We sell end-of-line packing equipment to warehouses and contract packers, who still fold and tape mixed boxes by hand.
Please design an automatic box case taping machine that also closes the top flaps.

1. **Volume:** 60 machines a year.
2. **Boxes:** any order of sizes, from 150 x 110 x 110 mm to 650 x 500 x 500 mm (length, width, height), 1 to 50 kg. They arrive with the bottom closed and the top flaps upright. Nobody sets the machine between boxes.
3. **Seal:** close all four top flaps, then tape the top and bottom seams. Use 50 mm tape on 76 mm cores, with at least 50 mm turned down each end wall.
4. **Rate:** at least 3 boxes a minute in the worst mix of sizes.
5. **Supply line:** boxes come touching one another, at 12 m/min or less.
6. **Bed height:** 670 to 850 mm, in steps of 40 mm or less, to meet customers' conveyors.
7. **Space:** within 3.8 m long and 1.35 m wide, and 2.7 m high at any bed height.
8. **Mass:** 600 kg or less, movable across a workshop floor without a crane.
9. **Supplies on site:** 400 V three-phase with neutral and earth, and compressed air at 6 bar.
10. **Safety:** guards along both long sides. An open door stops all powered movement. Loss of air must not let anything heavy fall.
11. **Tape change:** no tools, top or bottom.
12. **Cost:** aim for 12,000 euros to build, including bought parts. We won't pay for tooling that 60 machines a year can't carry.

**Design reasoning**

### What a mixed stream asks

The machine must measure every box. The top flaps stand half the box's width high, so the largest box reaches 500 + 250 = 750 mm over the bed. The heaviest puts 490 N on the rollers. The widest roller pitch is 125 mm. There a 150 mm box has only one roller under it for 45 mm of its way, in two stretches, so the drive must also hold it level.

Pull needed: 25 N to roll 50 kg (5%), about 50 N for two tape heads, and 40 N to reach 0.4 m/s in half a second. That is 115 N.

### Four choices that fix the layout

| Choice | Taken | Alternative | Why it loses |
|---|---|---|---|
| Moving the box | Belts at its sides | Belts above and below, beside the tape | A tape head is 112 mm over its pins; a 110 mm box leaves no room beside it |
| Centring | One cylinder, with a rope loop joining both belts | A cylinder for each belt | Two equal forces hold a box anywhere across the bed, so tape misses the seam |
| Setting height | Air cylinders with rod brakes | Motor-driven screws | 250 mm/s on a 5 mm pitch is 3,000 rev/min, and motor, coupling and encoder work against the cost aim |
| Carrying the head | Two columns | One column | 700 N x 0.46 m = 322 N m on its guides |

The lift cylinders stand in the columns from 208 mm above the floor. On top of the base, their rods would rise to 1,777 mm, above the columns' 1,658 mm.

### Parting boxes that touch

The infeed runs at 90 rev/min x 36/22 x π x 0.05 m = 23 m/min. Against a 12 m/min supply, a gap opens behind each box at about 180 mm/s. A gate blade rises 30 mm in 0.15 s, to stand 28 mm high in that gap. It stands at the entry, 975 mm upstream of the belts' idlers, so a waiting box is clear of everything that closes or sinks.

### Folding flaps without knowing the height

The belts close, and a transmitter on their cylinder gives the width. The head sinks, then creeps at 60 mm/s. A hinged feeler with a ski lays the leading flap and trips a switch 12 mm over the box. If the brakes close within 60 ms, the head travels 3.6 mm more, so its sole stops about 8 mm above the box.

A kicker then lays the trailing flap down, and the belts carry it under a fixed plough. Two 12 mm rods turn in the long flaps, and four rollers squeeze the seam.

### Two tape heads in a 110 mm box

The same head serves above and below. Each roller reaches 89 mm past its head's sole, so opposed heads would collide on a low box. The lower head sits 150 mm upstream, which leaves 110 mm between the 40 mm rollers. The front pins are 10 mm and the rear pins 8 mm, so a head can't go in backwards.

### Force on each axis

| Axis | Needs | Has |
|---|---|---|
| Side belts | 115 N; 188 N once boxes ride on slide strips | 200 N a side x 0.6 friction x 2 = 240 N of grip; motors give 2 x 9 N m / 0.044 m = 409 N |
| Belt spacing | 400 N plus friction | 1,056 mm² x 0.6 MPa = 634 N, drawing in |
| Lift | About 700 N, estimated | 2 x 754 N; brakes hold 2 x 880 N |
| Kicker | 20 N x 0.327 m = 6.5 N m | 754 N x 24 mm = 18 N m at the stroke's ends |
| Seam rollers | 153 N x 133 mm = 20 N m on the guide | 50 N m |
| Gate | Lifts its blade and guide plate, about 10 N; the waiting boxes' push on the raised blade has still to be worked out against the stopper's side load | 294 N, turned down by a regulator |
| Infeed | 65 N | 9 N m / 0.036 m x 22/25 = 220 N from the motor; the 5 mm round belts may slip sooner |

Three identical 0.12 kW motors with 15:1 worm gearboxes drive belts and infeed: 1,350 / 15 = 90 rev/min, or 24 m/min at the belts. The belt units, about 30 kg each, ride on two 25 mm shafts. With both at the middle, each shaft carries about 300 N over 792 mm and sags about 0.8 mm.

### Pieces, materials and processes

At 60 a year and this cost aim, no piece gets a die. Sheet parts are flat or simply folded, with plain or tapped holes.

| Pieces | Material | Process |
|---|---|---|
| Base panels, columns, head, belt beams | S235, 2 to 12 mm | Laser, brake, weld, powder |
| Legs, crossbeams | S235 tube | Saw, drill, weld |
| Plough, kicker, guide bars, gate blade | Stainless 304, since boxes would rub paint off | Laser, brake; welded where joined |
| Folding rods | Stainless 304 | Bend, weld |
| Drive shafts, kicker and tape head pivots | C45 | Turn; mill keyways |
| Cross shafts, lift rods | Hardened shaft steel | Cut, tap ends |
| Spacer posts, tape shoe | 11SMnPb30 | Turn |
| Pulleys | Aluminium 6061-T6 | Turn; broach keyways |
| Seam and backing rollers | Acetal | Turn |
| Guard bars; panes | Aluminium 6063-T6; polycarbonate | Saw and tap; rout |
| Guard splices | S355 | Laser |
| Cabinet | DC01, 1.5 mm | Laser, brake, weld |

The exit guard reaches 825 mm with no foot. If 100 N at its top corner falls on one splice, the first screw hole past the joint sees 100 x 877 / 308 mm³ = 285 N/mm². S235 would yield, so the splices are S355, and each can hold alone. A cross bar joins the outer top corners of the guard's two sides, so that both take the push and each splice sees 285 / 2 = about 142 N/mm².

The kicker's posts are 80 mm long in an 82 mm beam. They are tight at one wall and slide in the other, so welding error doesn't bind them.

Gearmotors, cylinders, ball bushes, conveyor rollers, castors and controls are bought.

### Leads that move, and stopping safely

Each belt motor's 9 mm lead needs bends of 7.5 diameters, 68 mm. It rolls in a free loop drawn at 90 mm radius between two clips, so its gland doesn't flex. The head's cable and air tubes share one hose from the far column.

The emergency stop and the door switches go straight to a safety relay. It drops both contactors and the air dump valve without the controller. The rod brakes close by spring when air fails.

### Assembly and service

Build the base round the cross shafts, then add legs, air unit and cabinet. Lay the rollers and hook in the lower tape head. Fit the near column, slide in the head, fit the far column and drop the guide rods in from above. Infeed, side belts, folder, upper tape head, guards and cables follow.

Nuts on the rope ends set tension and centre. A hatch in each column reaches the piston rod's nuts.

### Check against the brief

| Need | Verdict |
|---|---|
| 1. Volume | Met: no dies |
| 2. Boxes | Height met: the sole travels from 110 to 560 mm over the bed, and the largest box's 750 mm passes under the raised beam at 560 + 210 = 770 mm. Length: 650 met, as a box halted under the feeler ends 1,343 + 650 = 1,993 mm from the base's exit end, and the gate stands at 2,545; 150 to be tested at the 125 mm roller pitch, where the belts must hold the box level. Width: 500 met, as the belts open to 510; 110 missed, because the short rollers beside the lower tape head begin 57.5 mm from the middle. Slide strips on the rails beside that head must carry the narrow box, and have to be worked out round the rollers' axles and the notches for the head's pins. At 0.2 friction, 50 kg on the strips needs 115 - 25 + 98 = 188 N of pull. At 125 N a side the belts would grip with only 150 N, so they press with 200 N a side: 200 x 0.6 x 2 = 240 N, enough up to 0.3, where the need is 237 N. With so little to spare there, the friction of strips and belts must be measured before release. With strokes of 200 mm, belts and seam rollers would close to exactly 110 with none left to press. Their cylinders have 204 mm and close them to 102, which leaves 11 - 8 = 3 mm between the belts' ball bushes. Mass to be tested: 50 kg on the infeed's round belts, and 1 kg against the lower tape head's upward push and the belts' 200 N |
| 3. Seal | To be tested. The roller's centre meets the front wall about 60 mm down, and the knife is set to leave about 70 mm for the rear wall. The reels take 50 mm tape on 76 mm cores |
| 4. Rate | To be tested. 3,195 mm at 0.4 m/s is 8 s, and the longest moves add about 10 s: 18 s against 20 |
| 5. Supply | To be tested with the shortest boxes. If a 150 mm box runs at infeed speed once its middle is past the gate, it opens about 36 mm, which the next box crosses in 0.18 s, against the blade's 0.15 s |
| 6. Bed height | Met: 670 to 850 in steps of 30 |
| 7. Space | Met: 3,374 x 1,196 mm over screw heads and isolator knob; 2,370 high at the top setting |
| 8. Mass | Mass met: 510 kg, on four 200 kg castors. Moving missed at the lowest bed height: the infeed's two plastic feet can't be drawn up, so that end must be lifted to move it. Castors with brakes must replace them, on shorter legs, and the 3 mm tabs that bolt the infeed to the base must be checked for a bump under these castors |
| 9. Supplies | Met: the motors run on 400 V, the 24 V supply on one phase and neutral, and the cylinders' forces above are at 6 bar |
| 10. Safety | To be tested as a circuit. Guards met: they line both sides for 825 + 2,440 = 3,265 mm, with the columns between them. Loss of air met: the brakes hold 2 x 880 = 1,760 N, and the head weighs about 700 N. Unbraced, one side of the exit guard might move about 40 mm under 100 N, an estimate. The cross bar at its outer end makes both sides take the push: about 20 mm |
| 11. Tape change | Top met: the roll pushes onto a sprung hub. Bottom to be tested: the head lifts from its notches by hand, but must be tilted out within the 471 mm under the raised upper head's rollers |
| 12. Cost | Not costed; every part must be priced against the 12,000 euros before release. Air cylinders, one motor type and folded sheet serve it |

### Open points

The model that follows doesn't yet have the slide strips, or the infeed's castors on shorter legs. Both hold up release, and so do the friction measurements, the check of the gate's side load and the pricing.

design.py (build123d, millimetres) builds the pieces and their assembly, and ends with product, the parts list, where each made piece names the folder of its shop programs. Part 1 of 7:

FILE: design.py
"""Automatic self-sizing carton sealer with top flap folder. Cartons run toward -x; x = 0 is the exit end of the base."""
from contextlib import contextmanager
from math import acos, asin, atan2, copysign, cos, degrees, dist, hypot, radians, sin, tan

from build123d import *


NEAR, FAR = -1, 1  # the operator's side, and the other
SIDES = (NEAR, FAR)

# Base
BASE_L, HALF_W, BASE_BOTTOM, BASE_TOP, PANEL = 1600, 400, 320, 640, 4
INNER_W = HALF_W - PANEL
SEAM_Z, EAR_Z, EAR_W, TOP_FLANGE = 457, 368, 77, 42
END_TOP, END_TAB, END_T = 630, 115, 5
CORNER_BOLTS = [(x, z) for x in (42, BASE_L - 42) for z in (490, 608)]
SKIRT_SCREWS = [(x, z) for x in (99, BASE_L - 99) for z in (332, 354)]
LEG_W, LEG_D, LEG_Y, LEG_TOP, FOOT_T = 80, 60, 350, 625, 12
LEG_PITCH, LEG_HOLES, LEG_BOLT_Z = 30, 10, (340, 430)  # six steps of 30 set the working height from 670 to 850
CASTOR_H, CASTOR_D, CASTOR_TRAIL = 98, 80, 32
CROSS_X, CROSS_Z, CROSS_H, CROSS_T, CROSS_TAB, CROSS_HOLE, CROSS_PITCH = (246, 1010), 577, 80, 5, 45, 25, 50
CLEAT_AT, CLEAT_PITCH, PORT_D, TRUNK_D, LEAD_SLOT_SIZE = (276, 495), 36, 25, 54, (48, 12)
CABLE_PORT, FAR_PORT, AIR_PORT, COLUMN_PORT_Z, CONDUIT_PORT, LEAD_SLOT = (1190, 585), (790, 590), (950, 485), 545, (250, 370), (1260, 368)
VALVE_PORT, GATE_PORT = (1195, 375), (220, 560)  # in the far skirt and the end panel

# Roller bed
BED_Z, ROLLER_D, AXLE_D, RAIL_Y, WELL_Y, RAIL_TOP = 670, 32, 10, 354, 50, 662
AXLE_Z, RAIL_TABS, RAIL_TAB_PITCH = BED_Z - ROLLER_D / 2, 8, 215
LONG_ROLLERS = [30, 75, 200, 250, *range(808, 1551, 65), 1575]
SHORT_ROLLERS = list(range(300, 751, 75))
SHORT_Y = (RAIL_Y + WELL_Y + PANEL) / 2

# Belt spacing
OPEN_GAP, WIDTH_STROKE = 510, 204  # closes to 102, to press a carton of 110, and leaves 3 between the bush blocks
SHAFT_X, SHAFT_Z, SHAFT_D = (195, BASE_L - 195), 578, 25
WIDE_BLOCK = dict(bore=SHAFT_D, w=76, length=67, h=51.5, centre=26, holes=(54, 50), thread=8)  # SC25UU
SLIDE_T, BLOCK_PITCH, POST_T, POST_W, POST_OFF, POST_HOLES = 6, 120, 15, 35, 20, (-18, 2)
SLIDE_Z = SHAFT_Z + WIDE_BLOCK["centre"]
LOOP_Y, LOOP_INNER_Y, LOOP_Z, LOOP_R, LOOP_T, SHELF_Z, SHELF_T = 340, 304, 522, 31, 4, 503, 6
ROPE_R = LOOP_R + LOOP_T / 2
ANCHOR_N, ANCHOR_TUBE, ANCHOR_H, ROPE_STUD_L = -95, (30, 50, 3), 24, 45
PUSH_X, PUSH_Z, LUG_T, LUG_N = 1482, 580, 8, -80

# ISO 15552 cylinders of 40 bore
CYL_BORE, CYL_E, CYL_CAP, CYL_BODY, CYL_TG, CYL_COLLAR, CYL_ROD, CYL_WH, CYL_THREAD = 40, 54, 31, 105, 38, 35, 16, 30, 24
CYL_HOLES = [(a * CYL_TG / 2, b * CYL_TG / 2) for a in SIDES for b in SIDES]

# Side belts; n runs outward from the line of the pulleys
PULLEY_D, BELT_T, BELT_H, BELT_Z, DRIVE_X, IDLER_X = 80, 4, 50, 705, 128, 1570
BELT_Y = OPEN_GAP / 2 + BELT_T + PULLEY_D / 2
BEAM_X, BEAM_N, BEAM_BOTTOM, BEAM_TOP, BEAM_T, BEAM_BEND = (190, 1510), (-37, 26), 673, 737, 6, 8
BACKING_D, BACKING_X = 30, list(range(275, 1341, 210))
BACKING_N = (BACKING_D - PULLEY_D) / 2
RIB_W, RIB_H = 6, 4  # the K6 guide on the belt's back runs in a groove of each pulley and backing roller
COVER_X, COVER_N, COVER_T, COVER_SCREWS = (60, 1625), (-40, 48.5), 1.5, (-540, 0, 540)
COVER_NOSE, LEDGE_X, LEDGE_W, LEDGE_SCREWS = (30, 10), (455, 945), 40, [(-12, 692), (12, 692)]
TENSION_X, TENSION_T, FORK_REACH, FORK_T, IDLER_H = 1458, 10, 52, 3, 43
GEAR_Z, GEAR_FACE, WORM_OFF, GEAR_RATIO, GEAR_PCD, COLUMN_PCD = 435, 31.5, 30, 15, 65, 42  # size 30 worm gearbox
MOTOR_FACE, MOTOR_D, MOTOR_L, MOTOR_GLAND = 55, 118, 180, (32, -80)  # IEC 63 B14
KEY_W, KEY_L, KEY_TO = 5, 25, 9.8  # DIN 6885, on a shaft of 15

# Each belt motor's lead rolls in a loop behind the exit end panel, between a clip on a post and a clip on a bracket under its gearbox
LEAD_D, LEAD_LOOP_R, LEAD_LEAN = 9, 90, 30  # the loop's radius with the belts open, and its slope at the gearbox's clip
LEAD_POST_AT, LEAD_POST_D, LEAD_POST_L = (250, 582), 16, 55
LEAD_BRACKET_W, LEAD_BRACKET_T, LEAD_BRACKET_DROP = 18, 4, 20
LEAD_CLIP_D, LEAD_CLIP_W, LEAD_CLIP_BAND, LEAD_CLIP_LEGS, LEAD_CLIP_REACH, LEAD_SQUEEZE = 14, 15, 12, 1.6, 18, 0.6  # a rubber-lined P-clip, DIN 3016-1
LEAD_X = END_T + LEAD_POST_L + LEAD_CLIP_D / 2

# Columns and lift
COLUMN_X, COLUMN_W, COLUMN_D, COLUMN_BOTTOM, COLUMN_TOP, COLUMN_T, PLATE_T = 641, 210, 120, 200, 1658, 3, 8
COLUMN_BOLTS = [(dx, z) for dx in (-75, 75) for z in (360, 490, 600)]
DUCT_W, BRIDGE_H, BRIDGE_T, BRIDGE_SCREW_N = 87, 50, 2, 90
HATCH_W, HATCH_H, HATCH_Z, HATCH_SCREWS = 96, 100, 865, [(-40, 0), (40, 0)]
LIFT_ROD_D, LIFT_ROD_X, LIFT_ROD_N, LIFT_ROD_BOTTOM, LIFT_CYL_N, LIFT_STROKE, LIFT_DOWN = 20, 65, 55, 630, 78, 450, 380
LIFT_BLOCK = dict(bore=LIFT_ROD_D, w=54, length=50, h=41, centre=21, holes=(40, 40), thread=6)  # SC20UU
BRAKE_L, BRAKE_W, BRAKE_PORT, BRAKE_TUBE_X = 70, 60, (-14, 35), -62  # the rod brake on a lift cylinder's front cap, its port, and where its tube rises
BEACON_AT, GLAND_AT, BEACON_TOP = (45, 45), (20, 90), 2190  # on the duct: from the column's side, and outward
HOSE_PORT, HOSE_TOP = (44, 1250), 1680

# Lifting head; v is the height over its sole
SOLE_Z = 1160
CARRIAGE_Y = HALF_W + LIFT_ROD_N - LIFT_BLOCK["centre"]
LIFT_BLOCK_V, LOWER_BEAM, UPPER_BEAM, CROSSBEAM_W = (55, 345), (30, 110), (310, 370), 60
LUG_V = COLUMN_BOTTOM + PLATE_T + CYL_BODY + LIFT_STROKE + BRAKE_L + CYL_WH + LIFT_DOWN - SOLE_Z
BEAM_BACK, BEAM_FRONT = COLUMN_X - CROSSBEAM_W / 2, COLUMN_X + CROSSBEAM_W / 2
TRAY_X, TRAY_Y, TRAY_T, TRAY_V, SEAT_SCREWS = 123, 60, 3, (6, 86), [(215, 25), (520, 25)]
SEAT_T, KEEPER_AT = 4, (260, 25)  # the seats lie as far apart as the well's rails; a thumb screw on the far side keeps the head under their hooks
ARM_Y, ARM_T, ARM_FLOOR_V, ARM_TOP_V = 41, 4, 210, 344
ARM_OUTLINE = [(BEAM_FRONT, 30), (765, 40, 20), (850, ARM_FLOOR_V, 20), (1412, ARM_FLOOR_V, 6), (1428, 248, 10), (1613, 248, 8), (1613, 400, 10),
               (1562, 469, 8), (1032, ARM_TOP_V, 200), (BEAM_FRONT, ARM_TOP_V)]
ARM_WINDOWS, WINDOW_D = [(728, 265), (872, 265), (1016, 265)], 60
KICK_PIVOT, KICK_ANCHOR, ARM_POST, GUIDE_SCREWS = (1479, 332), (1198, 277), (1153, 271), [(1370, 307), (1553, 282), (1578, 318), (1597, 318)]
KICK_CRANK, KICK_STROKE, KICK_EYE, ROD_EYE, KICKER_Y = 35, 50, 25, 50, 26
BEAM_PLAY, SPIGOT_D, SPIGOT_L, GUIDE_T = 2, 16, 8, 10  # the kicker's posts and hub are this much narrower than the welded beam leaves them room for
KICK_TIP, KICK_ARCH, KICK_SLOPE, KICK_BEND, PADDLE_T = (323, -57), 25, 45, 25, 3  # the paddle is a hook that tips the tallest flap forward, without its tail
KICK_KNEE = KICK_TIP[0] - (KICK_ARCH - KICK_TIP[1]) / tan(radians(KICK_SLOPE)), KICK_ARCH
KICKER_OUTLINE = [(-52, 30, 12), (-32, 48, 12), (135, 55, 60), (262, 70, 40), (327, -20, 20), (*KICK_TIP, 1), (*KICK_KNEE, KICK_BEND + PADDLE_T / 2),
                  (130, KICK_ARCH, 40), (10, -22, 20), (-24, -16, 16)]
HOOD_OUTLINE, HOOD_T, HOOD_SCREWS = [(1521, 467), (1634, 493, 30), (1907, 340, 35), (1907, 268, 22), (1762, 270, 20), (1521, 373, 5)], 2, [(1534, 414),
    (1557, 452)]
PLOUGH_X, PLOUGH_T, PLOUGH_BAR, PLOUGH_BAR_X = (690, 1307), 3, 25, (1104, 1388)
SOLE_END = 760  # the plough's sole ends before the rods press the long flaps down to it
PLOUGH_BOLTS, FEELER_BOLTS, HANGER_BOLTS = (1125, 1200, 1275), (1340, 1372), (1160, 1240)
FEELER_X, FEELER_PIVOT, FEELER_ANGLE, FEELER_L, FEELER_W, FEELER_SKI, NOSE_V = 1325, (1357, 6), 35, 125, 40, 28, (56, 150)
SKI_L, FEELER_TRIP = 50, 12  # the ski reaches to the kicker's tip
FLAP_CELL, FLAP_CELL_SIZE, FLAP_LENS_V, FLAP_CELL_HOLES = (1358, 29), (20, 11, 32), 20, [(-7, -12.5), (-7, 12.5)]  # behind the far feeler plate
FEELER_Y = PLOUGH_T / 2 + PLOUGH_BAR
FOLD_ROD_D, FOLD_ROD_R, FOLD_ROD_PATH = 12, 24, [(613, 30, 5), (672, 30, 5), (725, 30, 17), (1122, 215, 137),
                                                 (1208, 285, 92)]
STAY_X, STAY_W, STAY_T, STAY_V, STAY_SCREWS = 800, 25, 6, (100, 150), [(700, 125), (735, 125)]
SEAM_X, SEAM_D, SEAM_H, SEAM_CYL_V, SEAM_CYL_Y, SEAM_SLIDE_Y = (437, 533), 92, 30, 58, (62, 416), 341
SEAM_Y = (OPEN_GAP + SEAM_D) / 2
BOX_X, BOX_SIZE, BOX_GLAND, BOX_PORT, VALVE_X, REGULATOR_AT = 850, (100, 76, 62), (-25, 0), (16, 38), 972, (790, 300)
BOARD_SIZE, BOARD_HOLES, BOARD_T, BOARD_Z = (90, 56), [(-40, -23), (40, -23), (-40, 23), (40, 23)], 1.6, 10
BOARD_CHANNELS = {name: 14 * k - 27 for k, name in enumerate(("FEELER", "FLAP", "TAPE", "KICKER_UP", "KICKER_DOWN"))}  # the x of each sensor's socket

# Tape heads; u runs upstream from the middle, v away from the carton
UPPER_HEAD_X, LOWER_HEAD_X, HOOK = 360, 510, 10
HOOK_D, COLLAR_Y, HOOK_TIP = {1: 10, -1: 8}, 49, 56  # the front pins are thicker than the rear notches, so a head goes in one way only
TAPE_Y, TAPE_T, CHEEK_Y, KNIFE_Y = 41, 3, 27, 37
TAPE_OUTLINE = [(-222, 4, 4), (228, 4, 4), (228, 120, 10), (190, 160, 10), (-57, 160, 10), (-131, 86, 10), (-222, 86, 4)]
PIVOT_U, PIVOT_V, WIPER_AT, WIPER_D, ARM_CRANK, ARM_SWING = 200, 50, (29, -119), 40, 26, 62
GUIDE_ROLLERS, FRAME_POST, MAIN_ANCHOR = [(128, 146), (172, 120)], (212, 100), (-58, 76)
TAPE_LEAN, WRAP_D, SHOE_D, SHOE_CROWN, FINGER_D, FINGER_L, TAB_L = 55, 14, 10, 1.5, 3, 14, 22  # the tape's way on the applying arm
CHEEK_KNEE, STOP_HEAD_D, STOP_SLOT_W = (136, 22), 8.6, 11
KNIFE_ANCHOR, KNIFE_ROD, KNIFE_SWING, KNIFE_TOE, BUFFER_D = (-36, 30), (15, 110), 8, (-14, -27), 20
BLADE_U, BLADE_TIP, BLADE_W, BLADE_TEETH, BLADE_T = 40, -18, 60, 12, 1  # it cuts through up to 14 under the sole, and leaves legs about 70 long
BLADE_LEAN = 22  # the blade lies along its own swing
SHIELD_PIVOT, SHIELD_PIN_D, SHIELD_T, SHIELD_Y, SHIELD_SWING = (-10.5, 12), 6, 1.5, 34.5, 143.7  # the blade's guard, drawn square to the blade
SHIELD_TAIL, SHIELD_TAIL_ANGLE, SHIELD_WING_T = 62, -68, 2  # its tails reach 20 or more past the knife's toe when they lie on a carton
REEL_ARM_SET = 45  # the reel's arm may be leant so far either way, and clamped
REEL_AT, REEL_SCREWS, ROLL_D, CORE_D, TAPE_W, PEEL_ANGLE = (-24, 408), (120, 143), 186, 76.2, 50, -55  # the core is of 3 inches

# Infeed
INFEED_END, INFEED_Y, INFEED_Z, INFEED_T, FEED_D, FEED_PITCH, FEED_ROLLERS = 2545, 305, (530, 655), 3, 50, 80, 12
FEED_X = [(BASE_L + INFEED_END) / 2 + (k - (FEED_ROLLERS - 1) / 2) * FEED_PITCH for k in range(FEED_ROLLERS)]
FEED_Z, FEED_GROOVES, GROOVE_R, CORD_D, DRIVEN_ROLLER = BED_Z - FEED_D / 2, (235, 265), 22, 5, 5
FEED_GEAR, FEED_PULLEY_Y, FEED_PULLEY_R = (2082, -150, 445), -100, 36
FEED_GUARD_X, FEED_GUARD_Y, FEED_GUARD_Z, FEED_GUARD_T, FEED_GUARD_TAB = (2005, 2128), -73, (402, 615), 1.5, 28
FEED_TABS = [(285, 560), (285, 600)]
FEED_SPARE_HOLES, FEED_LEG_VENT = [(1775, 594), (2375, 594), (2515, 594), (2506, 620), (2524, 620)], 425  # the holes take a supply line's couplings and sensors
FEED_LEG_X, FEED_LEG, FEED_LEG_TOP, FEED_RUNGS, FEED_LEG_BOLTS = 2480, (50, 30), 578, (60, 385), [(-12, 550), (12, 550)]
FEED_STILT, FEED_STILT_L, FEED_STILT_BOLT = (45, 25), 380, 120  # slides out of the leg by the same steps as the base's legs
FEED_LEG_Y = INFEED_Y - INFEED_T - FEED_LEG[1] / 2
HANGER_SCREWS, FEED_BOX, FEED_PLUG = [(x, 555) for x in (1985, 2040, 2100, 2150)], (2070, -285), (2220, 440)
GUIDE_X, GUIDE_N, GUIDE_H, GUIDE_SHAFT = (1630, 2540), (-42, -12), 42, (2472.5, 600)  # the bars' faces lie between the belts' and their covers'
GUIDE_SCREW_X, GUIDE_SCREW_N, GUIDE_FLARE, SLIDER_W = (1650, 1725, 1800), -30, (44, 16), 16  # the sliders stay 25 clear of the channels
GATE_Z, GATE_STROKE, GATE_W, GATE_T, GATE_SCREWS = 490, 30, 100, 5, [(y, z) for y in (-17, 17) for z in (17, 61)]  # at the infeed's entry
GATE_BEAM_Z, GATE_MOUNT_T = 550, 6

# Guard
BAR, GUARD_TOP, PANE_T, PANE_BITE, CORNER_L, CORNER_W, CORNER_T, CORNER_HOLES = 25, 1880, 5, 7, 75, 22, 3, (38, 65)
GUARD_Y = HALF_W - BAR / 2
MID_POST_X, HINGE_Z, HINGE_HOLE, HINGE_OUT, HANDLE_Z, HANDLE_L = 1350, (790, 1740), 14, 7, 1262, 90
DOORS = {"exit door": (26.5, 1, 465, 418), "folder door": (MID_POST_X - HINGE_HOLE, -1, 475, 425)}  # hinge line, way the pane runs, its width, its handle
DOOR_SWING, CABINET_SWING = 178, 108  # a guard door folds back until its handle meets the next pane
DOOR_T, CATCH_REBATE, DOOR_STOP_W = 10, (46, 18), 20  # a door has no frame, and is thick enough to do without; its free edge shuts on a clear strip
SPLICE_T, SPLICE_H, SPLICE_HOLES = 10, 24, (52, 115)
STRAP_HOLE, SWITCH_STRAP_T, SWITCH_OFF, SWITCH_SCREWS = 100, 4, 26.5, (-362, -345)
BRACKET_HOLES, BRACKET_Z, TIE_Z, TIE_X, CROSS_BAR_X = (12.5, 27), (400, 550), (890, 1540), (-680, -145, 1750, 2300), (12.5, 845.5,
    1962.5)
EXIT_BAY, FOLDER_BAY, ENTRY_BAY, INFEED_BAY = (-825, 0), (833, 1975), (1975, 2440), (BASE_L, 2440)
TAPE_BAY = 0, COLUMN_X - COLUMN_W / 2 - BRACKET_HOLES[1] + BAR / 2
COLUMN_STAY_Z, DUCT_STAY_Z, DUCT_STAY_PITCH, DUCT_STAY_T = (1140, 1585), (776, 1613), 56, 2  # where the guard's posts are tied to the columns and the ducts
GUARD_FEET, SENSOR_RAIL, SENSOR_Z, SENSOR_X, END_SENSOR_Z, EXIT_SENSOR = (130, 420, 933, 1320), (1235, 1975), 748, (1328, 1510, 1795), 725, (52, 80, 762)

# Cabinet and air
CABINET_X, CABINET_Z, CABINET_BACK, CABINET_FRONT, CABINET_T, DOOR_D, DOOR_GAP = (985, 1480), (140, 638), -406, -640, 1.5, 18, 4
CABINET_RIM, MOUNTING_Y, DIN_H = CABINET_FRONT + DOOR_D + DOOR_GAP, CABINET_BACK - CABINET_T - 5, 7.5
OPENING_X, OPENING_Z, GASKET_W, GASKET_T, GASKET_SQUEEZE = (1003.5, 1453.5), (153.5, 624.5), 12, 8, 2.5
CABINET_BOLTS, DOOR_PIN = [(x, z) for x in (1090, 1300) for z in (400, 600)], (1471, -632)
ISOLATOR_AT, LOCK_AT, CONTROLS_X, CONTROLS_Y, DIN_Z, DIN_X = (1096, 505), (1031, 385), (1075, 1155, 1235, 1315, 1395), -520, (490, 290), (1020, 1445)
SIDE_GLAND, INLET_AT, INLET_HOLES = (-450, 245), (1380, 186), (56, 56)
DOOR_CLIP_X, WALL_CLIP_Y, CLIP_Z, SERVICE_LOOP = 1415, -570, 450, 150  # the isolator's cables hang between two clips
CLIP_D, CLIP_W, CLIP_T, CLIP_LEGS, CLIP_REACH = 16, 12, 1.4, 3, 16  # a nylon P-clip
SHELL_EARTH, DOOR_EARTH, BASE_EARTH = (1450, 200), (1400, 240), (1130, 600)  # masked when the sheets are coated
AIR_UNIT_AT, AIR_SCREWS = (853, 520), (-22, 22)
MANIFOLD_AT, MANIFOLD_W, MANIFOLD_SCREWS = (1195, 505), 230, (-105, 105)  # the manifold, outside the far panel
VALVES = {name: 30 * k - 75 for k, name in enumerate(("brake", "creep", "lift", "seam", "gate", "width"))}
RATING_PLATE = (406, 580, 60)

X, Y, Z = Vector(1, 0, 0), Vector(0, 1, 0), Vector(0, 0, 1)
AXES = {"x": X, "y": Y, "z": Z}


# ---------------------------------------------------------------- sketches and features


def outline(corners):
    """A sketch through corners (u, v) or (u, v, radius)."""
    points, runs = [Vector(c[0], c[1]) for c in corners], []
    for k, corner in enumerate(corners):
        here = points[k]
        back, on = (points[k - 1] - here).normalized(), (points[(k + 1) % len(points)] - here).normalized()
        if len(corner) > 2 and corner[2]:
            half = acos(back.dot(on)) / 2
            reach = corner[2] / tan(half)
            runs.append((here + back * reach, here + (back + on).normalized() * corner[2] * (1 / sin(half) - 1), here + on * reach))
        else:
            runs.append((here,))
    with BuildSketch() as sketch:
        with BuildLine():
            for run, after in zip(runs, runs[1:] + runs[:1]):
                if len(run) == 3:
                    ThreePointArc(*run)
                if (run[-1] - after[0]).length > 1e-6:
                    Line(run[-1], after[0])
        make_face()
    return sketch.sketch


def folded(path, t):
    """The section of a sheet folded along its middle line; a corner's third number is its inside radius, else one thickness."""
    points, left, right = [Vector(p[0], p[1]) for p in path], [], []
    ways = [(b - a).normalized() for a, b in zip(points, points[1:])]
    for k, point in enumerate(points):
        before, after = ways[max(k - 1, 0)], ways[min(k, len(ways) - 1)]
        across = Z.cross(before + after).normalized()
        across *= t / 2 / across.dot(Z.cross(after))
        turn, r = before.cross(after).Z, path[k][2] if len(path[k]) > 2 else t
        radii = (0, 0) if abs(turn) < 1e-9 else (r, r + t) if turn > 0 else (r + t, r)
        left.append(((point + across).X, (point + across).Y, radii[0]))
        right.append(((point - across).X, (point - across).Y, radii[1]))
    return outline(left + right[::-1])


def rect(u0, u1, v0, v1, r=0):
    return outline([(u0, v0, r), (u1, v0, r), (u1, v1, r), (u0, v1, r)])


def centred(w, h, r=0, at=(0, 0)):
    return rect(at[0] - w / 2, at[0] + w / 2, at[1] - h / 2, at[1] + h / 2, r)


def circles(d, points=((0, 0),)):
    with BuildSketch() as sketch:
        with Locations(*[tuple(p) for p in points]):
            Circle(d / 2)
    return sketch.sketch


def hexagon(flats):
    with BuildSketch() as sketch:
        RegularPolygon(flats / 2, 6, major_radius=False)
    return sketch.sketch


def slot(a, b, w):
    with BuildSketch() as sketch:
        SlotCenterPoint(((a[0] + b[0]) / 2, (a[1] + b[1]) / 2), b, w)
    return sketch.sketch


def arc_slot(centre, point, angle, w):
    """The way of a pin at point as it turns about centre by angle."""
    with BuildSketch() as sketch:
        SlotArc(Edge.make_three_point_arc(*[turned_about(centre, point, angle * k / 2) for k in range(3)]), w)
    return sketch.sketch


def loop(a, ra, b, rb):
    """The outline of a belt round two circles."""
    lean, turn = degrees(acos((ra - rb) / dist(a, b))), degrees(atan2(b[1] - a[1], b[0] - a[0]))
    with BuildSketch() as sketch:
        with BuildLine():
            first = ThreePointArc(polar(ra, turn + lean, a), polar(ra, turn + 180, a), polar(ra, turn - lean, a))
            second = ThreePointArc(polar(rb, turn - lean, b), polar(rb, turn, b), polar(rb, turn + lean, b))
            Line(first @ 1, second @ 0)
            Line(second @ 1, first @ 0)
        make_face()
    return sketch.sketch


def polar(r, angle, centre=(0, 0)):
    return centre[0] + r * cos(radians(angle)), centre[1] + r * sin(radians(angle))


def bolt_circle(d, count=4, start=45, centre=(0, 0)):
    return [polar(d / 2, start + 360 * k / count, centre) for k in range(count)]


def turned_about(centre, point, angle):
    return polar(dist(centre, point), degrees(atan2(point[1] - centre[1], point[0] - centre[0])) + angle, centre)


def shifted(points, du, dv=0):
    return [(p[0] + du, p[1] + dv, *p[2:]) for p in points]


def mirrored(half):
    """A profile (radius, z), completed by its image under z = 0."""
    return half + [(p[0], -p[1], *p[2:]) for p in half[::-1]]


def pad(axis, sketch, start, stop, mode=Mode.ADD):
    """Extrudes a sketch along an axis. Its (u, v) are (y, z) along x, (x, z) along y and (x, y) along z."""
    plane = {"x": Plane.YZ.offset(start), "y": Plane.XZ.offset(-start), "z": Plane.XY.offset(start)}[axis]
    extrude(sketch.moved(plane.location), amount=stop - start, dir=AXES[axis], mode=mode)


def pocket(axis, sketch, start, stop):
    pad(axis, sketch, start, stop, Mode.SUBTRACT)


def holes(axis, d, points=((0, 0),), start=-3000, stop=3000):
    """Holes, right through unless they are given ends. Those of 3, 4, 5, 6, 8, 10, 12 or 20 that take a screw are tapped."""
    pocket(axis, circles(d, points), start, stop)


def spin(profile, mode=Mode.ADD):
    """Revolves corners (radius, z) about z."""
    revolve(outline(profile).moved(Plane.XZ.location), Axis.Z, mode=mode)


def turn_groove(middle, width, floor):
    """A groove round z: its place, its width and its floor's radius."""
    spin(shifted([(0, -width / 2), (50, -width / 2), (50, width / 2), (0, width / 2)], floor, middle), Mode.SUBTRACT)


def flat_bar(sketch, t, *drilled):
    """A plate on z = 0, with holes (d, points)."""
    with BuildPart() as plate:
        pad("z", sketch, 0, t)
        for d, points in drilled:
            holes("z", d, points)
    return plate.part


def round_bar(d, length, bore=0, edge=0.5):
    """A chamfered bar or sleeve along z from 0."""
    with BuildPart() as bar:
        pad("z", circles(d), 0, length)
        if bore:
            holes("z", bore)
        if edge:
            chamfer(bar.edges().filter_by(GeomType.CIRCLE), edge)
    return bar.part


def parted_ring(d, length, bore, edge):
    """A short ring along z from 0, with its lead-in at that end."""
    with BuildPart() as ring:
        pad("z", circles(d), 0, length)
        holes("z", bore)
        chamfer(ring.edges().filter_by(GeomType.CIRCLE).group_by(Axis.Z)[0], edge)
    return ring.part


LOOP_GROOVE = 0, 3, 4.2  # keeps a spring's loop in the middle of a post: its place, its width and its floor's radius


def spacer_post(d, length, thread, depth, ends=2, groove=None):
    """A post along z, centred on the origin and tapped at its ends."""
    with BuildPart() as post:
        pad("z", circles(d), -length / 2, length / 2)
        chamfer(post.edges().filter_by(GeomType.CIRCLE), 0.5)
        for end in (1, -1)[:ends]:
            holes("z", thread, start=end * (length / 2 - depth), stop=end * length / 2)
        if groove:
            turn_groove(*groove)
    return post.part


def box_tube(w, h, wall, length, *drilled):
    """A rectangular hollow section along z from 0, with cross holes (axis, d, points, and perhaps their ends)."""
    with BuildPart() as tube:
        pad("z", centred(w, h, 2 * wall), 0, length)
        pocket("z", centred(w - 2 * wall, h - 2 * wall, wall), 0, length)
        for row in drilled:
            holes(*row)
    return tube.part


def handed(part, side):
    """A piece drawn for the far side, or its mirror image for the near side."""
    with BuildPart() as piece:
        add(part)
        if side == NEAR:
            mirror(about=Plane.XZ, mode=Mode.REPLACE)
    return piece.part


# ---------------------------------------------------------------- standard parts

HEADS = {"Button screw": {3: (5.7, 1.65, 2), 4: (7.6, 2.2, 2.5), 5: (9.5, 2.75, 3), 6: (10.5, 3.3, 4), 8: (14, 4.4, 5)},  # ISO 7380: across, high, key
         "Flange screw": {5: (11.8, 2.75, 3)},  # ISO 7380-2
         "Cap screw": {3: (5.5, 3, 2.5), 4: (7, 4, 3), 5: (8.5, 5, 4), 6: (10, 6, 5), 8: (13, 8, 6)},  # ISO 4762
         "Hexagon bolt": {6: (10, 4), 8: (13, 5.3), 10: (16, 6.4)}}  # ISO 4017
NUTS = {5: (8, 4.7), 6: (10, 5.2), 8: (13, 6.8), 12: (18, 6)}  # ISO 4032; M12 x 1.25 is ISO 4035


def make_screw(kind, d, length):
    with BuildPart() as screw:
        pad("z", circles(d), -length, 0)
        if kind == "Hexagon bolt":
            pad("z", hexagon(HEADS[kind][d][0]), 0, HEADS[kind][d][1])
        else:
            across, high, key = HEADS[kind][d]
            crown = [(across / 2, 0.15 * high), (0.38 * across, 0.7 * high), (0.22 * across, high)] if kind != "Cap screw" else [(across / 2, 0.9 * high),
                (0.45 * across, high)]
            spin([(0, 0), (across / 2, 0), *crown, (0, high)])
            pocket("z", hexagon(key), 0.45 * high, high)
    return screw.part


def make_nut(d):
    return flat_bar(hexagon(NUTS[d][0]), NUTS[d][1], (d, [(0, 0)]))


def make_wrap_pin():
    return round_bar(6, 2 * (CHEEK_Y + TAPE_T), 0, 0.6)


def make_tape_finger():
    return round_bar(FINGER_D, FINGER_L, 0, 0.3)


def make_roller_clutch():
    return round_bar(14.03, 12, 10.02, 0.3)


def make_clutch_bush():
    return round_bar(14.04, 10, 10.05, 0.4)


def make_wrap_bush():
    return round_bar(8.04, 10, 6.05, 0.2)


def make_bearing_inner_ring():
    return round_bar(20.4, 9, 15, 0)


def make_bearing_outer_ring():
    return round_bar(32, 9, 21, 0.3)


def make_shim_ring():
    return round_bar(21, 1, 15.1, 0)


def make_wave_spring():
    return round_bar(22, 1, 13, 0)


def make_parallel_key():
    with BuildPart() as key:
        pad("z", slot((KEY_W / 2 - KEY_L / 2, 0), (KEY_L / 2 - KEY_W / 2, 0), KEY_W), 0, KEY_W)
    return key.part


END_WASHER_T = 3


def make_shaft_washer():
    return round_bar(20, END_WASHER_T, 6.4, 0)


def bush_block(bore, w, length, h, centre, holes_at, thread):
    """A housed linear ball bush on a shaft along y; its mounting face looks up."""
    with BuildPart() as block:
        shoulder = centre - 0.6 * h
        pad("y", outline([(-w / 2, centre), (w / 2, centre), (w / 2, shoulder), (0.3 * w, centre - h), (-0.3 * w, centre - h), (-w / 2, shoulder)]),
            -length / 2, length / 2)
        holes("y", bore + 0.04)
        for end in SIDES:
            holes("y", 1.5 * bore, start=end * (length / 2 - 2), stop=end * length / 2)  # wiper seats
        holes("z", thread, corners_of(holes_at), centre - 2.25 * thread, centre)
    return block.part


def corners_of(size):
    return [(a * size[0] / 2, b * size[1] / 2) for a in SIDES for b in SIDES]


def tapped(d, points, axis, start, stop):
    """The list of a bought unit's tapped holes."""
    pitch = {3: 0.5, 4: 0.7, 5: 0.8, 6: 1, 8: 1.25, 10: 1.5, 12: 1.25, 19: 1, 20: 1.5, 22: 1.5}[d]
    spot = lambda p, w: {"x": [w, p[0], p[1]], "y": [p[0], w, p[1]], "z": [p[0], p[1], w]}[axis]
    return [{"male": False, "d": d, "pitch": pitch, "from": spot(p, start), "to": spot(p, stop)} for p in points]


def stem(d, pitch, start, stop):
    """A bought unit's male thread along z."""
    return [{"male": True, "d": d, "pitch": pitch, "from": [0, 0, start], "to": [0, 0, stop]}]


def make_width_bush_block():
    return bush_block(*WIDE_BLOCK.values())


def make_lift_bush_block():
    return bush_block(*LIFT_BLOCK.values())


def cylinder_barrel(stroke, eye=False, brake=0):
    """An ISO 15552 cylinder with its flow controls. The rear face lies on z = 0, the rod points up and the ports face +y."""
    length = CYL_BODY + stroke
    with BuildPart() as barrel:
        pad("z", centred(CYL_E - 3, CYL_E - 3, 7), 0, length)
        for z in (0, length - CYL_CAP):
            pad("z", centred(CYL_E, CYL_E, 5), z, z + CYL_CAP)
            pad("y", circles(13, [(0, z + CYL_CAP / 2)]), CYL_E / 2, CYL_E / 2 + 12)
        for side in SIDES:
            pocket("z", centred(6, 5, at=(side * (CYL_E / 2 - 1.5), 0)), CYL_CAP, length - CYL_CAP)  # reed switch slots
        if brake:
            pad("z", centred(BRAKE_W, BRAKE_W, 6), length, length + brake)
            pad("x", circles(13, shifted([BRAKE_PORT], 0, length)), BRAKE_W / 2, BRAKE_W / 2 + 12)
        pad("z", circles(CYL_COLLAR), 0 if eye else -4, length + brake + 21)
        holes("z", CYL_BORE, start=CYL_CAP, stop=length - CYL_CAP)
        holes("z", CYL_ROD + 0.1, start=length - CYL_CAP, stop=length + brake + 21)
        if eye:
            pad("x", outline([(-13, 0), (-13, -KICK_EYE - 13, 12), (13, -KICK_EYE - 13, 12), (13, 0)]), -14, 14)  # rear eye MP4: CD 12, EW 28, FL 25
            holes("x", 12.05, [(0, -KICK_EYE)])
        else:
            holes("z", 6, CYL_HOLES, 0, 16)
    return barrel.part


def cylinder_rod(stroke):
    """Piston and rod, drawn in, in the barrel's coordinates."""
    shoulder, piston = CYL_BODY + stroke + CYL_WH, CYL_BODY - CYL_CAP
    with BuildPart() as rod:
        spin([(0, CYL_CAP), (CYL_BORE / 2 - 0.1, CYL_CAP), (CYL_BORE / 2 - 0.1, piston), (CYL_ROD / 2, piston), (CYL_ROD / 2, shoulder), (6, shoulder),
              (6, shoulder + CYL_THREAD - 1), (5, shoulder + CYL_THREAD), (0, shoulder + CYL_THREAD)])
    return rod.part


def rod_thread(stroke):
    return stem(12, 1.25, CYL_BODY + stroke + CYL_WH, CYL_BODY + stroke + CYL_WH + CYL_THREAD)


def make_width_cylinder():
    return cylinder_barrel(WIDTH_STROKE)


def make_width_piston_rod():
    return cylinder_rod(WIDTH_STROKE)


def make_lift_cylinder():
    return cylinder_barrel(LIFT_STROKE, brake=BRAKE_L)


def make_lift_piston_rod():
    return cylinder_rod(LIFT_STROKE + BRAKE_L)


def make_kicker_cylinder():
    return cylinder_barrel(KICK_STROKE, eye=True)


def make_kicker_piston_rod():
    return cylinder_rod(KICK_STROKE)


def make_rod_eye():
    with BuildPart() as eye:
        pad("z", circles(18), 0, ROD_EYE - 18)
        pad("x", outline([(-8, ROD_EYE - 20), (8, ROD_EYE - 20), (8, ROD_EYE), (-8, ROD_EYE)]), -4, 4)
        pad("x", circles(30, [(0, ROD_EYE)]), -8, 8)
        holes("x", 12.05, [(0, ROD_EYE)])
        holes("z", 12, start=0, stop=26)
    return eye.part


# The gearmotor's output runs along z through the origin; its worm and motor lie along x, WORM_OFF to -y.
WORM_AXIS = [(-WORM_OFF, 0)]


def make_gearbox_case():
    with BuildPart() as case:
        pad("z", rect(-40, 40, -57, 40, 6), -28, 28)
        pad("z", circles(76), -GEAR_FACE, GEAR_FACE)
        pad("x", circles(46, WORM_AXIS), 40, MOTOR_FACE - 8)
        pad("x", circles(90, WORM_AXIS), MOTOR_FACE - 8, MOTOR_FACE)  # B14 flange
        holes("z", 52, start=-10, stop=10)  # oil room
        holes("z", 25.1)  # wheel bearings and seals
        holes("x", 20.1, WORM_AXIS, -34, MOTOR_FACE)
        for face in SIDES:
            holes("z", 6, bolt_circle(GEAR_PCD), face * 20, face * GEAR_FACE)
    return case.part


def make_worm_wheel():
    with BuildPart() as wheel:
        pad("z", circles(25), -GEAR_FACE, GEAR_FACE)
        pad("z", circles(45), -9.9, 9.9)
        holes("z", 14)
        pocket("z", rect(0, 9.3, -KEY_W / 2, KEY_W / 2), -GEAR_FACE, GEAR_FACE)
    return wheel.part


# The motor's own axis is x, from its flange at x = 0.
def make_motor_stator():
    with BuildPart() as stator:
        pad("x", circles(90), 0, 25)
        pad("x", circles(MOTOR_D - 6), 25, 38)
        with BuildSketch() as fins:
            Circle(MOTOR_D / 2 - 8)
            with PolarLocations(MOTOR_D / 2 - 5.5, 24):
                Rectangle(10, 3)
        pad("x", fins.sketch, 38, MOTOR_L - 48)
        pad("z", rect(42, 122, -40, 40, 6), -100, -45)  # terminal box
        pad("x", circles(16, [(0, MOTOR_GLAND[1])]), MOTOR_GLAND[0], 42)  # its gland
        holes("x", 51, start=40, stop=MOTOR_L - 60)
        holes("x", 12.1)
    return stator.part


def make_motor_rotor():
    with BuildPart() as rotor:
        pad("x", circles(12), -MOTOR_FACE - 33, MOTOR_L - 12)
        pad("x", circles(14.6), -MOTOR_FACE - 16, -MOTOR_FACE + 16)  # worm
        for x in (-MOTOR_FACE - 33, -MOTOR_FACE + 26):
            pad("x", circles(20), x, x + 7)  # its bearings
        pad("x", circles(50.4), 40.2, MOTOR_L - 60.2)  # cage
        with BuildSketch() as fan:
            with PolarLocations(0, 3):
                Rectangle(90, 3)
        pad("x", fan.sketch, MOTOR_L - 36, MOTOR_L - 14)
    return rotor.part


def make_motor_cowl():
    with BuildPart() as cowl:
        pad("x", circles(MOTOR_D), MOTOR_L - 48, MOTOR_L)
        fillet(cowl.edges().filter_by(GeomType.CIRCLE).sort_by(Axis.X)[-1], 12)
        holes("x", MOTOR_D - 12, start=MOTOR_L - 48, stop=MOTOR_L - 8)
        holes("x", 14, bolt_circle(66, 10))  # air inlet
        for x in (MOTOR_L - 36, MOTOR_L - 20):  # stiffening beads
            pocket("x", circles(MOTOR_D + 2) - circles(MOTOR_D - 3), x, x + 4)
    return cowl.part


def make_cable_gland():
    """Its shoulder lies on z = 0."""
    with BuildPart() as gland:
        pad("z", hexagon(25), 0, 6)
        spin([(0, -14), (10, -14), (10, 6), (11.5, 6), (11.5, 22, 4), (9.5, 28), (0, 28)])
        holes("z", 14.6)
    return gland.part


def cable_bush(d, length):
    """Its collar lies on z = 0; d is the hole, which squeezes it."""
    with BuildPart() as bush:
        spin([(d / 2 - 1.5, 2), (d / 2 + 2.5, 2), (d / 2 + 2.5, 0), (d / 2 + 0.2, 0), (d / 2 + 0.2, 1 - length), (d / 2 - 0.8, -length),
              (d / 2 - 1.5, -length)])
    return bush.part


def make_cable_bush():
    return cable_bush(PORT_D, 12)


def make_trunk_bush():
    return cable_bush(TRUNK_D, 17)


def make_trunk_seal():
    """Each cable is pushed through its skin, which closes round it. It is drawn unpierced"""
    with BuildPart() as seal:
        add(make_trunk_bush())
        pad("z", circles(TRUNK_D), 0, 2)
    return seal.part


def tube_plug(w, h, wall, head):
    """The tube's end lies on z = 0."""
    with BuildPart() as plug:
        pad("z", centred(w, h, 2 * wall), -head, 0)
        pad("z", centred(w - 2 * wall, h - 2 * wall, wall), 0, 14)
    return plug.part


def ring_nut(d, flats):
    return flat_bar(hexagon(flats), 5, (d, [(0, 0)]))


def make_gland_nut():
    return ring_nut(20, 26)


def make_panel_nut():
    return ring_nut(22, 27)


def make_lock_nut():
    return ring_nut(19, 24)


# ---------------------------------------------------------------- base and bed


def side_panel(side):
    mid = HALF_W - PANEL / 2
    with BuildPart() as panel:
        pad("x", folded([(mid, EAR_Z + 1), (mid, BASE_TOP - PANEL / 2), (HALF_W - TOP_FLANGE, BASE_TOP - PANEL / 2)], PANEL), 0, BASE_L)
        pocket("y", rect(EAR_W, BASE_L - EAR_W, EAR_Z - 10, SEAM_Z + 1, 3), 0, HALF_W)
        holes("y", 9, CORNER_BOLTS + [(x, SHAFT_Z) for x in SHAFT_X] + CROSS_BOLTS + [p for p in shifted(COLUMN_BOLTS, COLUMN_X) if p[1] > SEAM_Z])
        holes("y", 5.5, CLEAT_SCREWS)
        holes("y", PORT_D, [(COLUMN_X, COLUMN_PORT_Z)])
        holes("z", 5.5, [(x, GUARD_Y) for x in GUARD_FEET], BASE_TOP - PANEL, BASE_TOP)
        pocket("z", centred(*LEAD_SLOT_SIZE, 5, LEAD_SLOT), BASE_TOP - PANEL, BASE_TOP)
        if side == NEAR:
            holes("y", 9, [p for p in CABINET_BOLTS if p[1] > SEAM_Z])
            holes("y", TRUNK_D + 2, [CABLE_PORT])
            holes("y", PORT_D, [AIR_PORT])
            holes("y", 6.6, [BASE_EARTH] + [(AIR_UNIT_AT[0] + dx, AIR_UNIT_AT[1]) for dx in AIR_SCREWS])
        else:
            holes("y", 6.6, shifted(CYL_HOLES, PUSH_X, PUSH_Z))
            holes("y", CYL_COLLAR + 0.4, [(PUSH_X, PUSH_Z)])
            holes("y", PORT_D, [FAR_PORT])
            holes("y", 6, [(MANIFOLD_AT[0] + dx, MANIFOLD_AT[1]) for dx in MANIFOLD_SCREWS])
    return handed(panel.part, side)


def make_near_side_panel():
    return side_panel(NEAR)


def make_far_side_panel():
    return side_panel(FAR)


CROSS_BOLTS = [(x + CROSS_HOLE, CROSS_Z + k * CROSS_PITCH / 2) for x in CROSS_X for k in SIDES]
CLEAT_SCREWS = [(CLEAT_AT[0], CLEAT_AT[1] + k * CLEAT_PITCH / 2) for k in SIDES]


def skirt(side):
    step = EAR_W + 5
    with BuildPart() as plate:
        pad("y", outline([(0, BASE_BOTTOM, 2), (BASE_L, BASE_BOTTOM, 2), (BASE_L, EAR_Z - 1), (BASE_L - step, EAR_Z - 1, 2), (BASE_L - step, SEAM_Z - 1, 2),
                          (step, SEAM_Z - 1, 2), (step, EAR_Z - 1, 2), (0, EAR_Z - 1)]), 0, PANEL)
        holes("y", 5.5, SKIRT_SCREWS)
        holes("y", 9, [p for p in shifted(COLUMN_BOLTS, COLUMN_X) + CABINET_BOLTS * (side == NEAR) if p[1] < SEAM_Z])
        if side == FAR:
            holes("y", TRUNK_D, [VALVE_PORT])
    return plate.part


def make_near_skirt():
    return skirt(NEAR)


def make_far_skirt():
    return skirt(FAR)


def make_end_panel():
    mid = INNER_W - END_T / 2
    with BuildPart() as panel:
        pad("z", folded([(END_TAB, -mid), (END_T / 2, -mid), (END_T / 2, mid), (END_TAB, mid)], END_T), BASE_BOTTOM, END_TOP)
        pocket("y", rect(EAR_W - 2, END_TAB + 10, EAR_Z, END_TOP + 10, 3), -HALF_W, HALF_W)
        holes("y", 9, CORNER_BOLTS[:2])
        holes("y", 5, SKIRT_SCREWS[:2])
        holes("x", 11, [(side * LEG_Y, z) for side in SIDES for z in LEG_BOLT_Z])
        holes("x", 9, [(side * y, z) for side in SIDES for y, z in FEED_TABS])
        holes("x", 5, [(side * (HALF_W - BAR - BRACKET_HOLES[1]), z) for side in SIDES for z in BRACKET_Z])
        holes("x", PORT_D, [CONDUIT_PORT, (-GATE_PORT[0], GATE_PORT[1])])
        holes("x", 5.5, [(side * LEAD_POST_AT[0], LEAD_POST_AT[1]) for side in SIDES])
    return panel.part


LEG_SETTINGS = [(0, LEG_BOLT_Z[0] + k * LEG_PITCH) for k in range(LEG_HOLES)]


def make_leg():
    return box_tube(LEG_W, LEG_D, 3, LEG_TOP - CASTOR_H - FOOT_T, ("x", 11, shifted(LEG_SETTINGS, 0, -CASTOR_H - FOOT_T), -LEG_W, 0))


def make_leg_nut_bar():
    with BuildPart() as bar:
        pad("z", rect(-15, 15, LEG_BOLT_Z[0] - 15, LEG_TOP - 3, 3), 0, 10)
        holes("z", 10, LEG_SETTINGS)
    return bar.part


def make_leg_cap():
    with BuildPart() as cap:
        pad("z", centred(LEG_W - 2, LEG_D - 2, 5), 0, 2)
    return cap.part


def make_leg_foot():
    with BuildPart() as foot:
        pad("z", centred(LEG_W, LEG_D, 6), 0, FOOT_T)
        holes("z", 12)
    return foot.part


def make_castor_stem():
    with BuildPart() as top:
        spin([(0, 16), (5, 16), (6, 15), (6, 0), (31, 0), (31, -3), (27, -8), (6, -8), (6, -14.2), (10, -14.2), (10, -16), (0, -16)])
    return top.part


CASTOR_AXLE = (CASTOR_TRAIL, CASTOR_D / 2 - CASTOR_H)

def make_castor_fork():
    with BuildPart() as fork:
        pad("y", outline([(-30, -12), (52, -12, 6), (CASTOR_TRAIL + 12, CASTOR_AXLE[1] - 12, 10), (CASTOR_TRAIL - 12, CASTOR_AXLE[1] - 12, 10)]), -20, 20)
        pocket("y", rect(-40, 60, -CASTOR_H, -14), -17.5, 17.5)
        pad("z", circles(60), -14, -8)
        holes("z", 12.2)
        pad("y", circles(10, [CASTOR_AXLE]), -25, 25)
        pad("y", folded([(44, -13), (62, -13), (98, -4)], 2.5), -15, 15)  # brake pedal
        pad("y", outline([(62, -13), (78, -9), (76, -26)]), -15, 15)
    return fork.part


def make_castor_wheel():
    with BuildPart() as wheel:
        half = [(5.05, 17.3), (11, 17.3), (11, 6), (30, 6), (30, 14), (CASTOR_D / 2, 14, 5)]
        spin(mirrored(half))
    return wheel.part


def make_cross_member():
    mid = INNER_W - CROSS_T / 2
    with BuildPart() as member:
        pad("z", folded([(CROSS_TAB, -mid), (CROSS_T / 2, -mid), (CROSS_T / 2, mid), (CROSS_TAB, mid)], CROSS_T), -CROSS_H / 2, CROSS_H / 2)
        holes("y", 9, [(CROSS_HOLE, k * CROSS_PITCH / 2) for k in SIDES])
    return member.part


def axle_notches(xs, z, d):
    for x in xs:
        pocket("y", slot((x, z + 0.2), (x, z + 40), d + 0.4), -HALF_W, HALF_W)


def hook_notches(middle, z):
    """The notches that a tape head's pins drop into, to be drawn under their hooks by the cartons' drag."""
    for end, d in HOOK_D.items():
        x, r, half = middle + end * PIVOT_U, d / 2, d / 2 + 0.2
        pocket("y", outline([(x - half, z - r, r), (x + HOOK + half, z - r, r), (x + HOOK + half, z + 60), (x + HOOK - half, z + 60),
                             (x + HOOK - half, z + r + 0.4, 1), (x - half, z + r + 0.4, r)]), -HALF_W, HALF_W)


def make_roller_rail():
    with BuildPart() as rail:
        pad("y", rect(12, BASE_L - 12, BASE_TOP + 1, RAIL_TOP), 0, PANEL)
        for k in range(RAIL_TABS):  # it is stitch-welded by these tabs
            pad("y", centred(30, 12, 2, (BASE_L / 2 + (k - (RAIL_TABS - 1) / 2) * RAIL_TAB_PITCH, BASE_TOP - 2)), 0, PANEL)
        holes("y", 6.6, [(x, AXLE_Z) for x in LONG_ROLLERS + SHORT_ROLLERS])
    return rail.part


def make_well_rail():
    seat, low, first, last = CROSS_Z + CROSS_H / 2, AXLE_Z - 20, SHORT_ROLLERS[0] - 22, SHORT_ROLLERS[-1] + 28
    with BuildPart() as rail:
        pad("y", outline([(CROSS_X[0], seat), (CROSS_X[0] + CROSS_T, seat), (CROSS_X[0] + CROSS_T, seat - 35), (CROSS_X[1], seat - 35), (CROSS_X[1], seat),
                          (CROSS_X[1] + CROSS_T, seat),
                          (CROSS_X[1] + CROSS_T, low), (last, low, 3), (last, RAIL_TOP, 3), (first, RAIL_TOP, 3), (first, low, 3), (CROSS_X[0], low)]), 0,
                          PANEL)
        axle_notches(SHORT_ROLLERS, AXLE_Z, AXLE_D)
        hook_notches(LOWER_HEAD_X, BED_Z - PIVOT_V)
        holes("y", 5.5, [(LOWER_HEAD_X + u, BED_Z - v) for u, v in SENSOR_POST_SCREWS])
    return rail.part


def roller_tube(d, length, axle, grooves=()):
    """A conveyor roller along z with its two bearing caps."""
    with BuildPart() as tube:
        half = [(d / 2 - 1.2, length / 2 - 14), (axle / 2 + 0.05, length / 2 - 14), (axle / 2 + 0.05, length / 2), (d / 2 - 4, length / 2),
                (d / 2 - 4, length / 2 - 2), (d / 2 - 1, length / 2 - 2), (d / 2, length / 2 - 3)]
        spin(mirrored(half))
        for z in grooves:
            spin([(GROOVE_R - 4, z - 6), (d / 2 - 0.5, z - 6), (d / 2 - 0.5, z + 6), (GROOVE_R - 4, z + 6)])
            spin([(GROOVE_R - CORD_D / 2, z - 3), (d, z - 3), (d, z + 3), (GROOVE_R - CORD_D / 2, z + 3)], Mode.SUBTRACT)
    return tube.part


def roller_axle(d, length, screwed=()):
    """For a roller of that length. A plain end runs on into its rail's slot; a screwed end stops at the rail's face and is tapped."""
    with BuildPart() as axle:
        pad("z", circles(d), *[end * (length / 2 + (AXLE_PLAY if end in screwed else AXLE_OUT)) for end in SIDES])
        for end in SIDES:
            pad("z", circles(d + 4), end * (length / 2 - 16), end * (length / 2 - 14.1))  # bearing shoulder
        for thread in axle_threads(length, screwed):
            holes("z", thread["d"], [(0, 0)], *sorted((thread["from"][2], thread["to"][2])))
    return axle.part


def axle_threads(length, screwed):
    face = length / 2 + AXLE_PLAY
    return [thread for end in screwed for thread in tapped(6, [(0, 0)], "z", end * face, end * (face - 12))]


AXLE_PLAY, AXLE_OUT = 0.5, 7
LONG_L, SHORT_L, FEED_L = (span - 2 * AXLE_PLAY for span in (2 * RAIL_Y, RAIL_Y - WELL_Y - PANEL, 2 * (INFEED_Y - INFEED_T)))


def make_long_roller():
    return roller_tube(ROLLER_D, LONG_L, AXLE_D)


def make_long_roller_axle():
    return roller_axle(AXLE_D, LONG_L, SIDES)


def make_short_roller():
    return roller_tube(ROLLER_D, SHORT_L, AXLE_D)


def make_short_roller_axle():
    return roller_axle(AXLE_D, SHORT_L, [1])


def make_rating_plate():
    with BuildPart() as plate:
        pad("z", centred(RATING_PLATE[2], RATING_PLATE[2], 2), 0, 1)
    return plate.part


def make_cable_cleat():  # squeezes the belt motor's lead of 9 against the panel, which lies on y = 0
    with BuildPart() as cleat:
        pad("x", rect(-16, 0, -25, 25, 1), -6, 6)
        pocket("x", slot((-3.7, 0), (5, 0), 9.2), -6, 6)
        holes("y", 5, [(0, k * CLEAT_PITCH / 2) for k in SIDES])
    return cleat.part


def make_slot_grommet():
    """Its collar lies under z = 0."""
    w, d = LEAD_SLOT_SIZE
    with BuildPart() as grommet:
        pad("z", centred(w + 4, d + 4, 7), -2, 0)
        pad("z", centred(w + 0.4, d + 0.4, 5.2), 0, PANEL)
        pocket("z", centred(w - 3, d - 3, 3.5), -2, PANEL)
    return grommet.part


# ---------------------------------------------------------------- belt spacing


def make_cross_shaft():
    return spacer_post(SHAFT_D, 2 * INNER_W, 8, 22)


SLIDE_W = WIDE_BLOCK["w"] + 2
SLIDE_HOLES = [spot for k in SIDES for spot in shifted(corners_of(WIDE_BLOCK["holes"]), 0, k * BLOCK_PITCH / 2)]


def make_slide_foot():
    with BuildPart() as foot:
        pad("z", centred(SLIDE_W, BLOCK_PITCH + WIDE_BLOCK["length"], 3), 0, SLIDE_T)
        holes("z", 9, SLIDE_HOLES)
    return foot.part


POST_N, POST_H = sum(POST_HOLES) / 2, BEAM_BOTTOM - SLIDE_Z - SLIDE_T


def make_slide_post():
    with BuildPart() as post:
        pad("z", centred(POST_T, POST_W), 0, POST_H)
        holes("z", 8, [(0, n - POST_N) for n in POST_HOLES], POST_H - 18, POST_H)
    return post.part


def make_loop_tab():
    """Hangs from the slide's edge and carries the rope anchor; x runs outward."""
    low, top, half = LOOP_Z + ANCHOR_H / 2, SLIDE_Z + SLIDE_T, 19
    with BuildPart() as tab:
        pad("z", outline([(ANCHOR_N - half, low), (ANCHOR_N + half, low), (ANCHOR_N + 3 * half, top), (ANCHOR_N + 3, top)]), 0, LUG_T)
    return tab.part


def make_rope_anchor():
    """A rope's stud comes in by each end; its two nuts set the tension, and centre and square the belts."""
    return box_tube(*ANCHOR_TUBE, ANCHOR_H, ("y", 6.6, [(0, ANCHOR_H / 2)]))


ROPE_THREAD = -11, 15


def make_rope_stud():
    """z = 0 lies on the anchor's face."""
    with BuildPart() as stud:
        pad("z", circles(6), *ROPE_THREAD)
        pad("z", circles(7.5), ROPE_THREAD[1], ROPE_STUD_L)  # swaged on the rope
    return stud.part


def make_push_lug():
    with BuildPart() as lug:
        pad("z", rect(SHAFT_X[1] + SLIDE_W / 2 + LUG_T - PUSH_X, 18, -20, 20, 2), 0, LUG_T)
        holes("z", 11)
    return lug.part


PUSH_START = INNER_W - CYL_BODY - 2 * WIDTH_STROKE - CYL_WH  # the piston rod's shoulder with the belts open
LUG_Y = -(BELT_Y + LUG_N)


def make_push_rod():
    length = PUSH_START - LUG_Y
    with BuildPart() as rod:
        add(round_bar(22, length))
        holes("z", 12, start=0, stop=CYL_THREAD + 3)
        holes("z", 10, start=length - 22, stop=length)
    return rod.part


SHEAVES = [(0, LOOP_Y), (2 * ROPE_R, LOOP_INNER_Y)]  # from a cross shaft toward the other, and outward
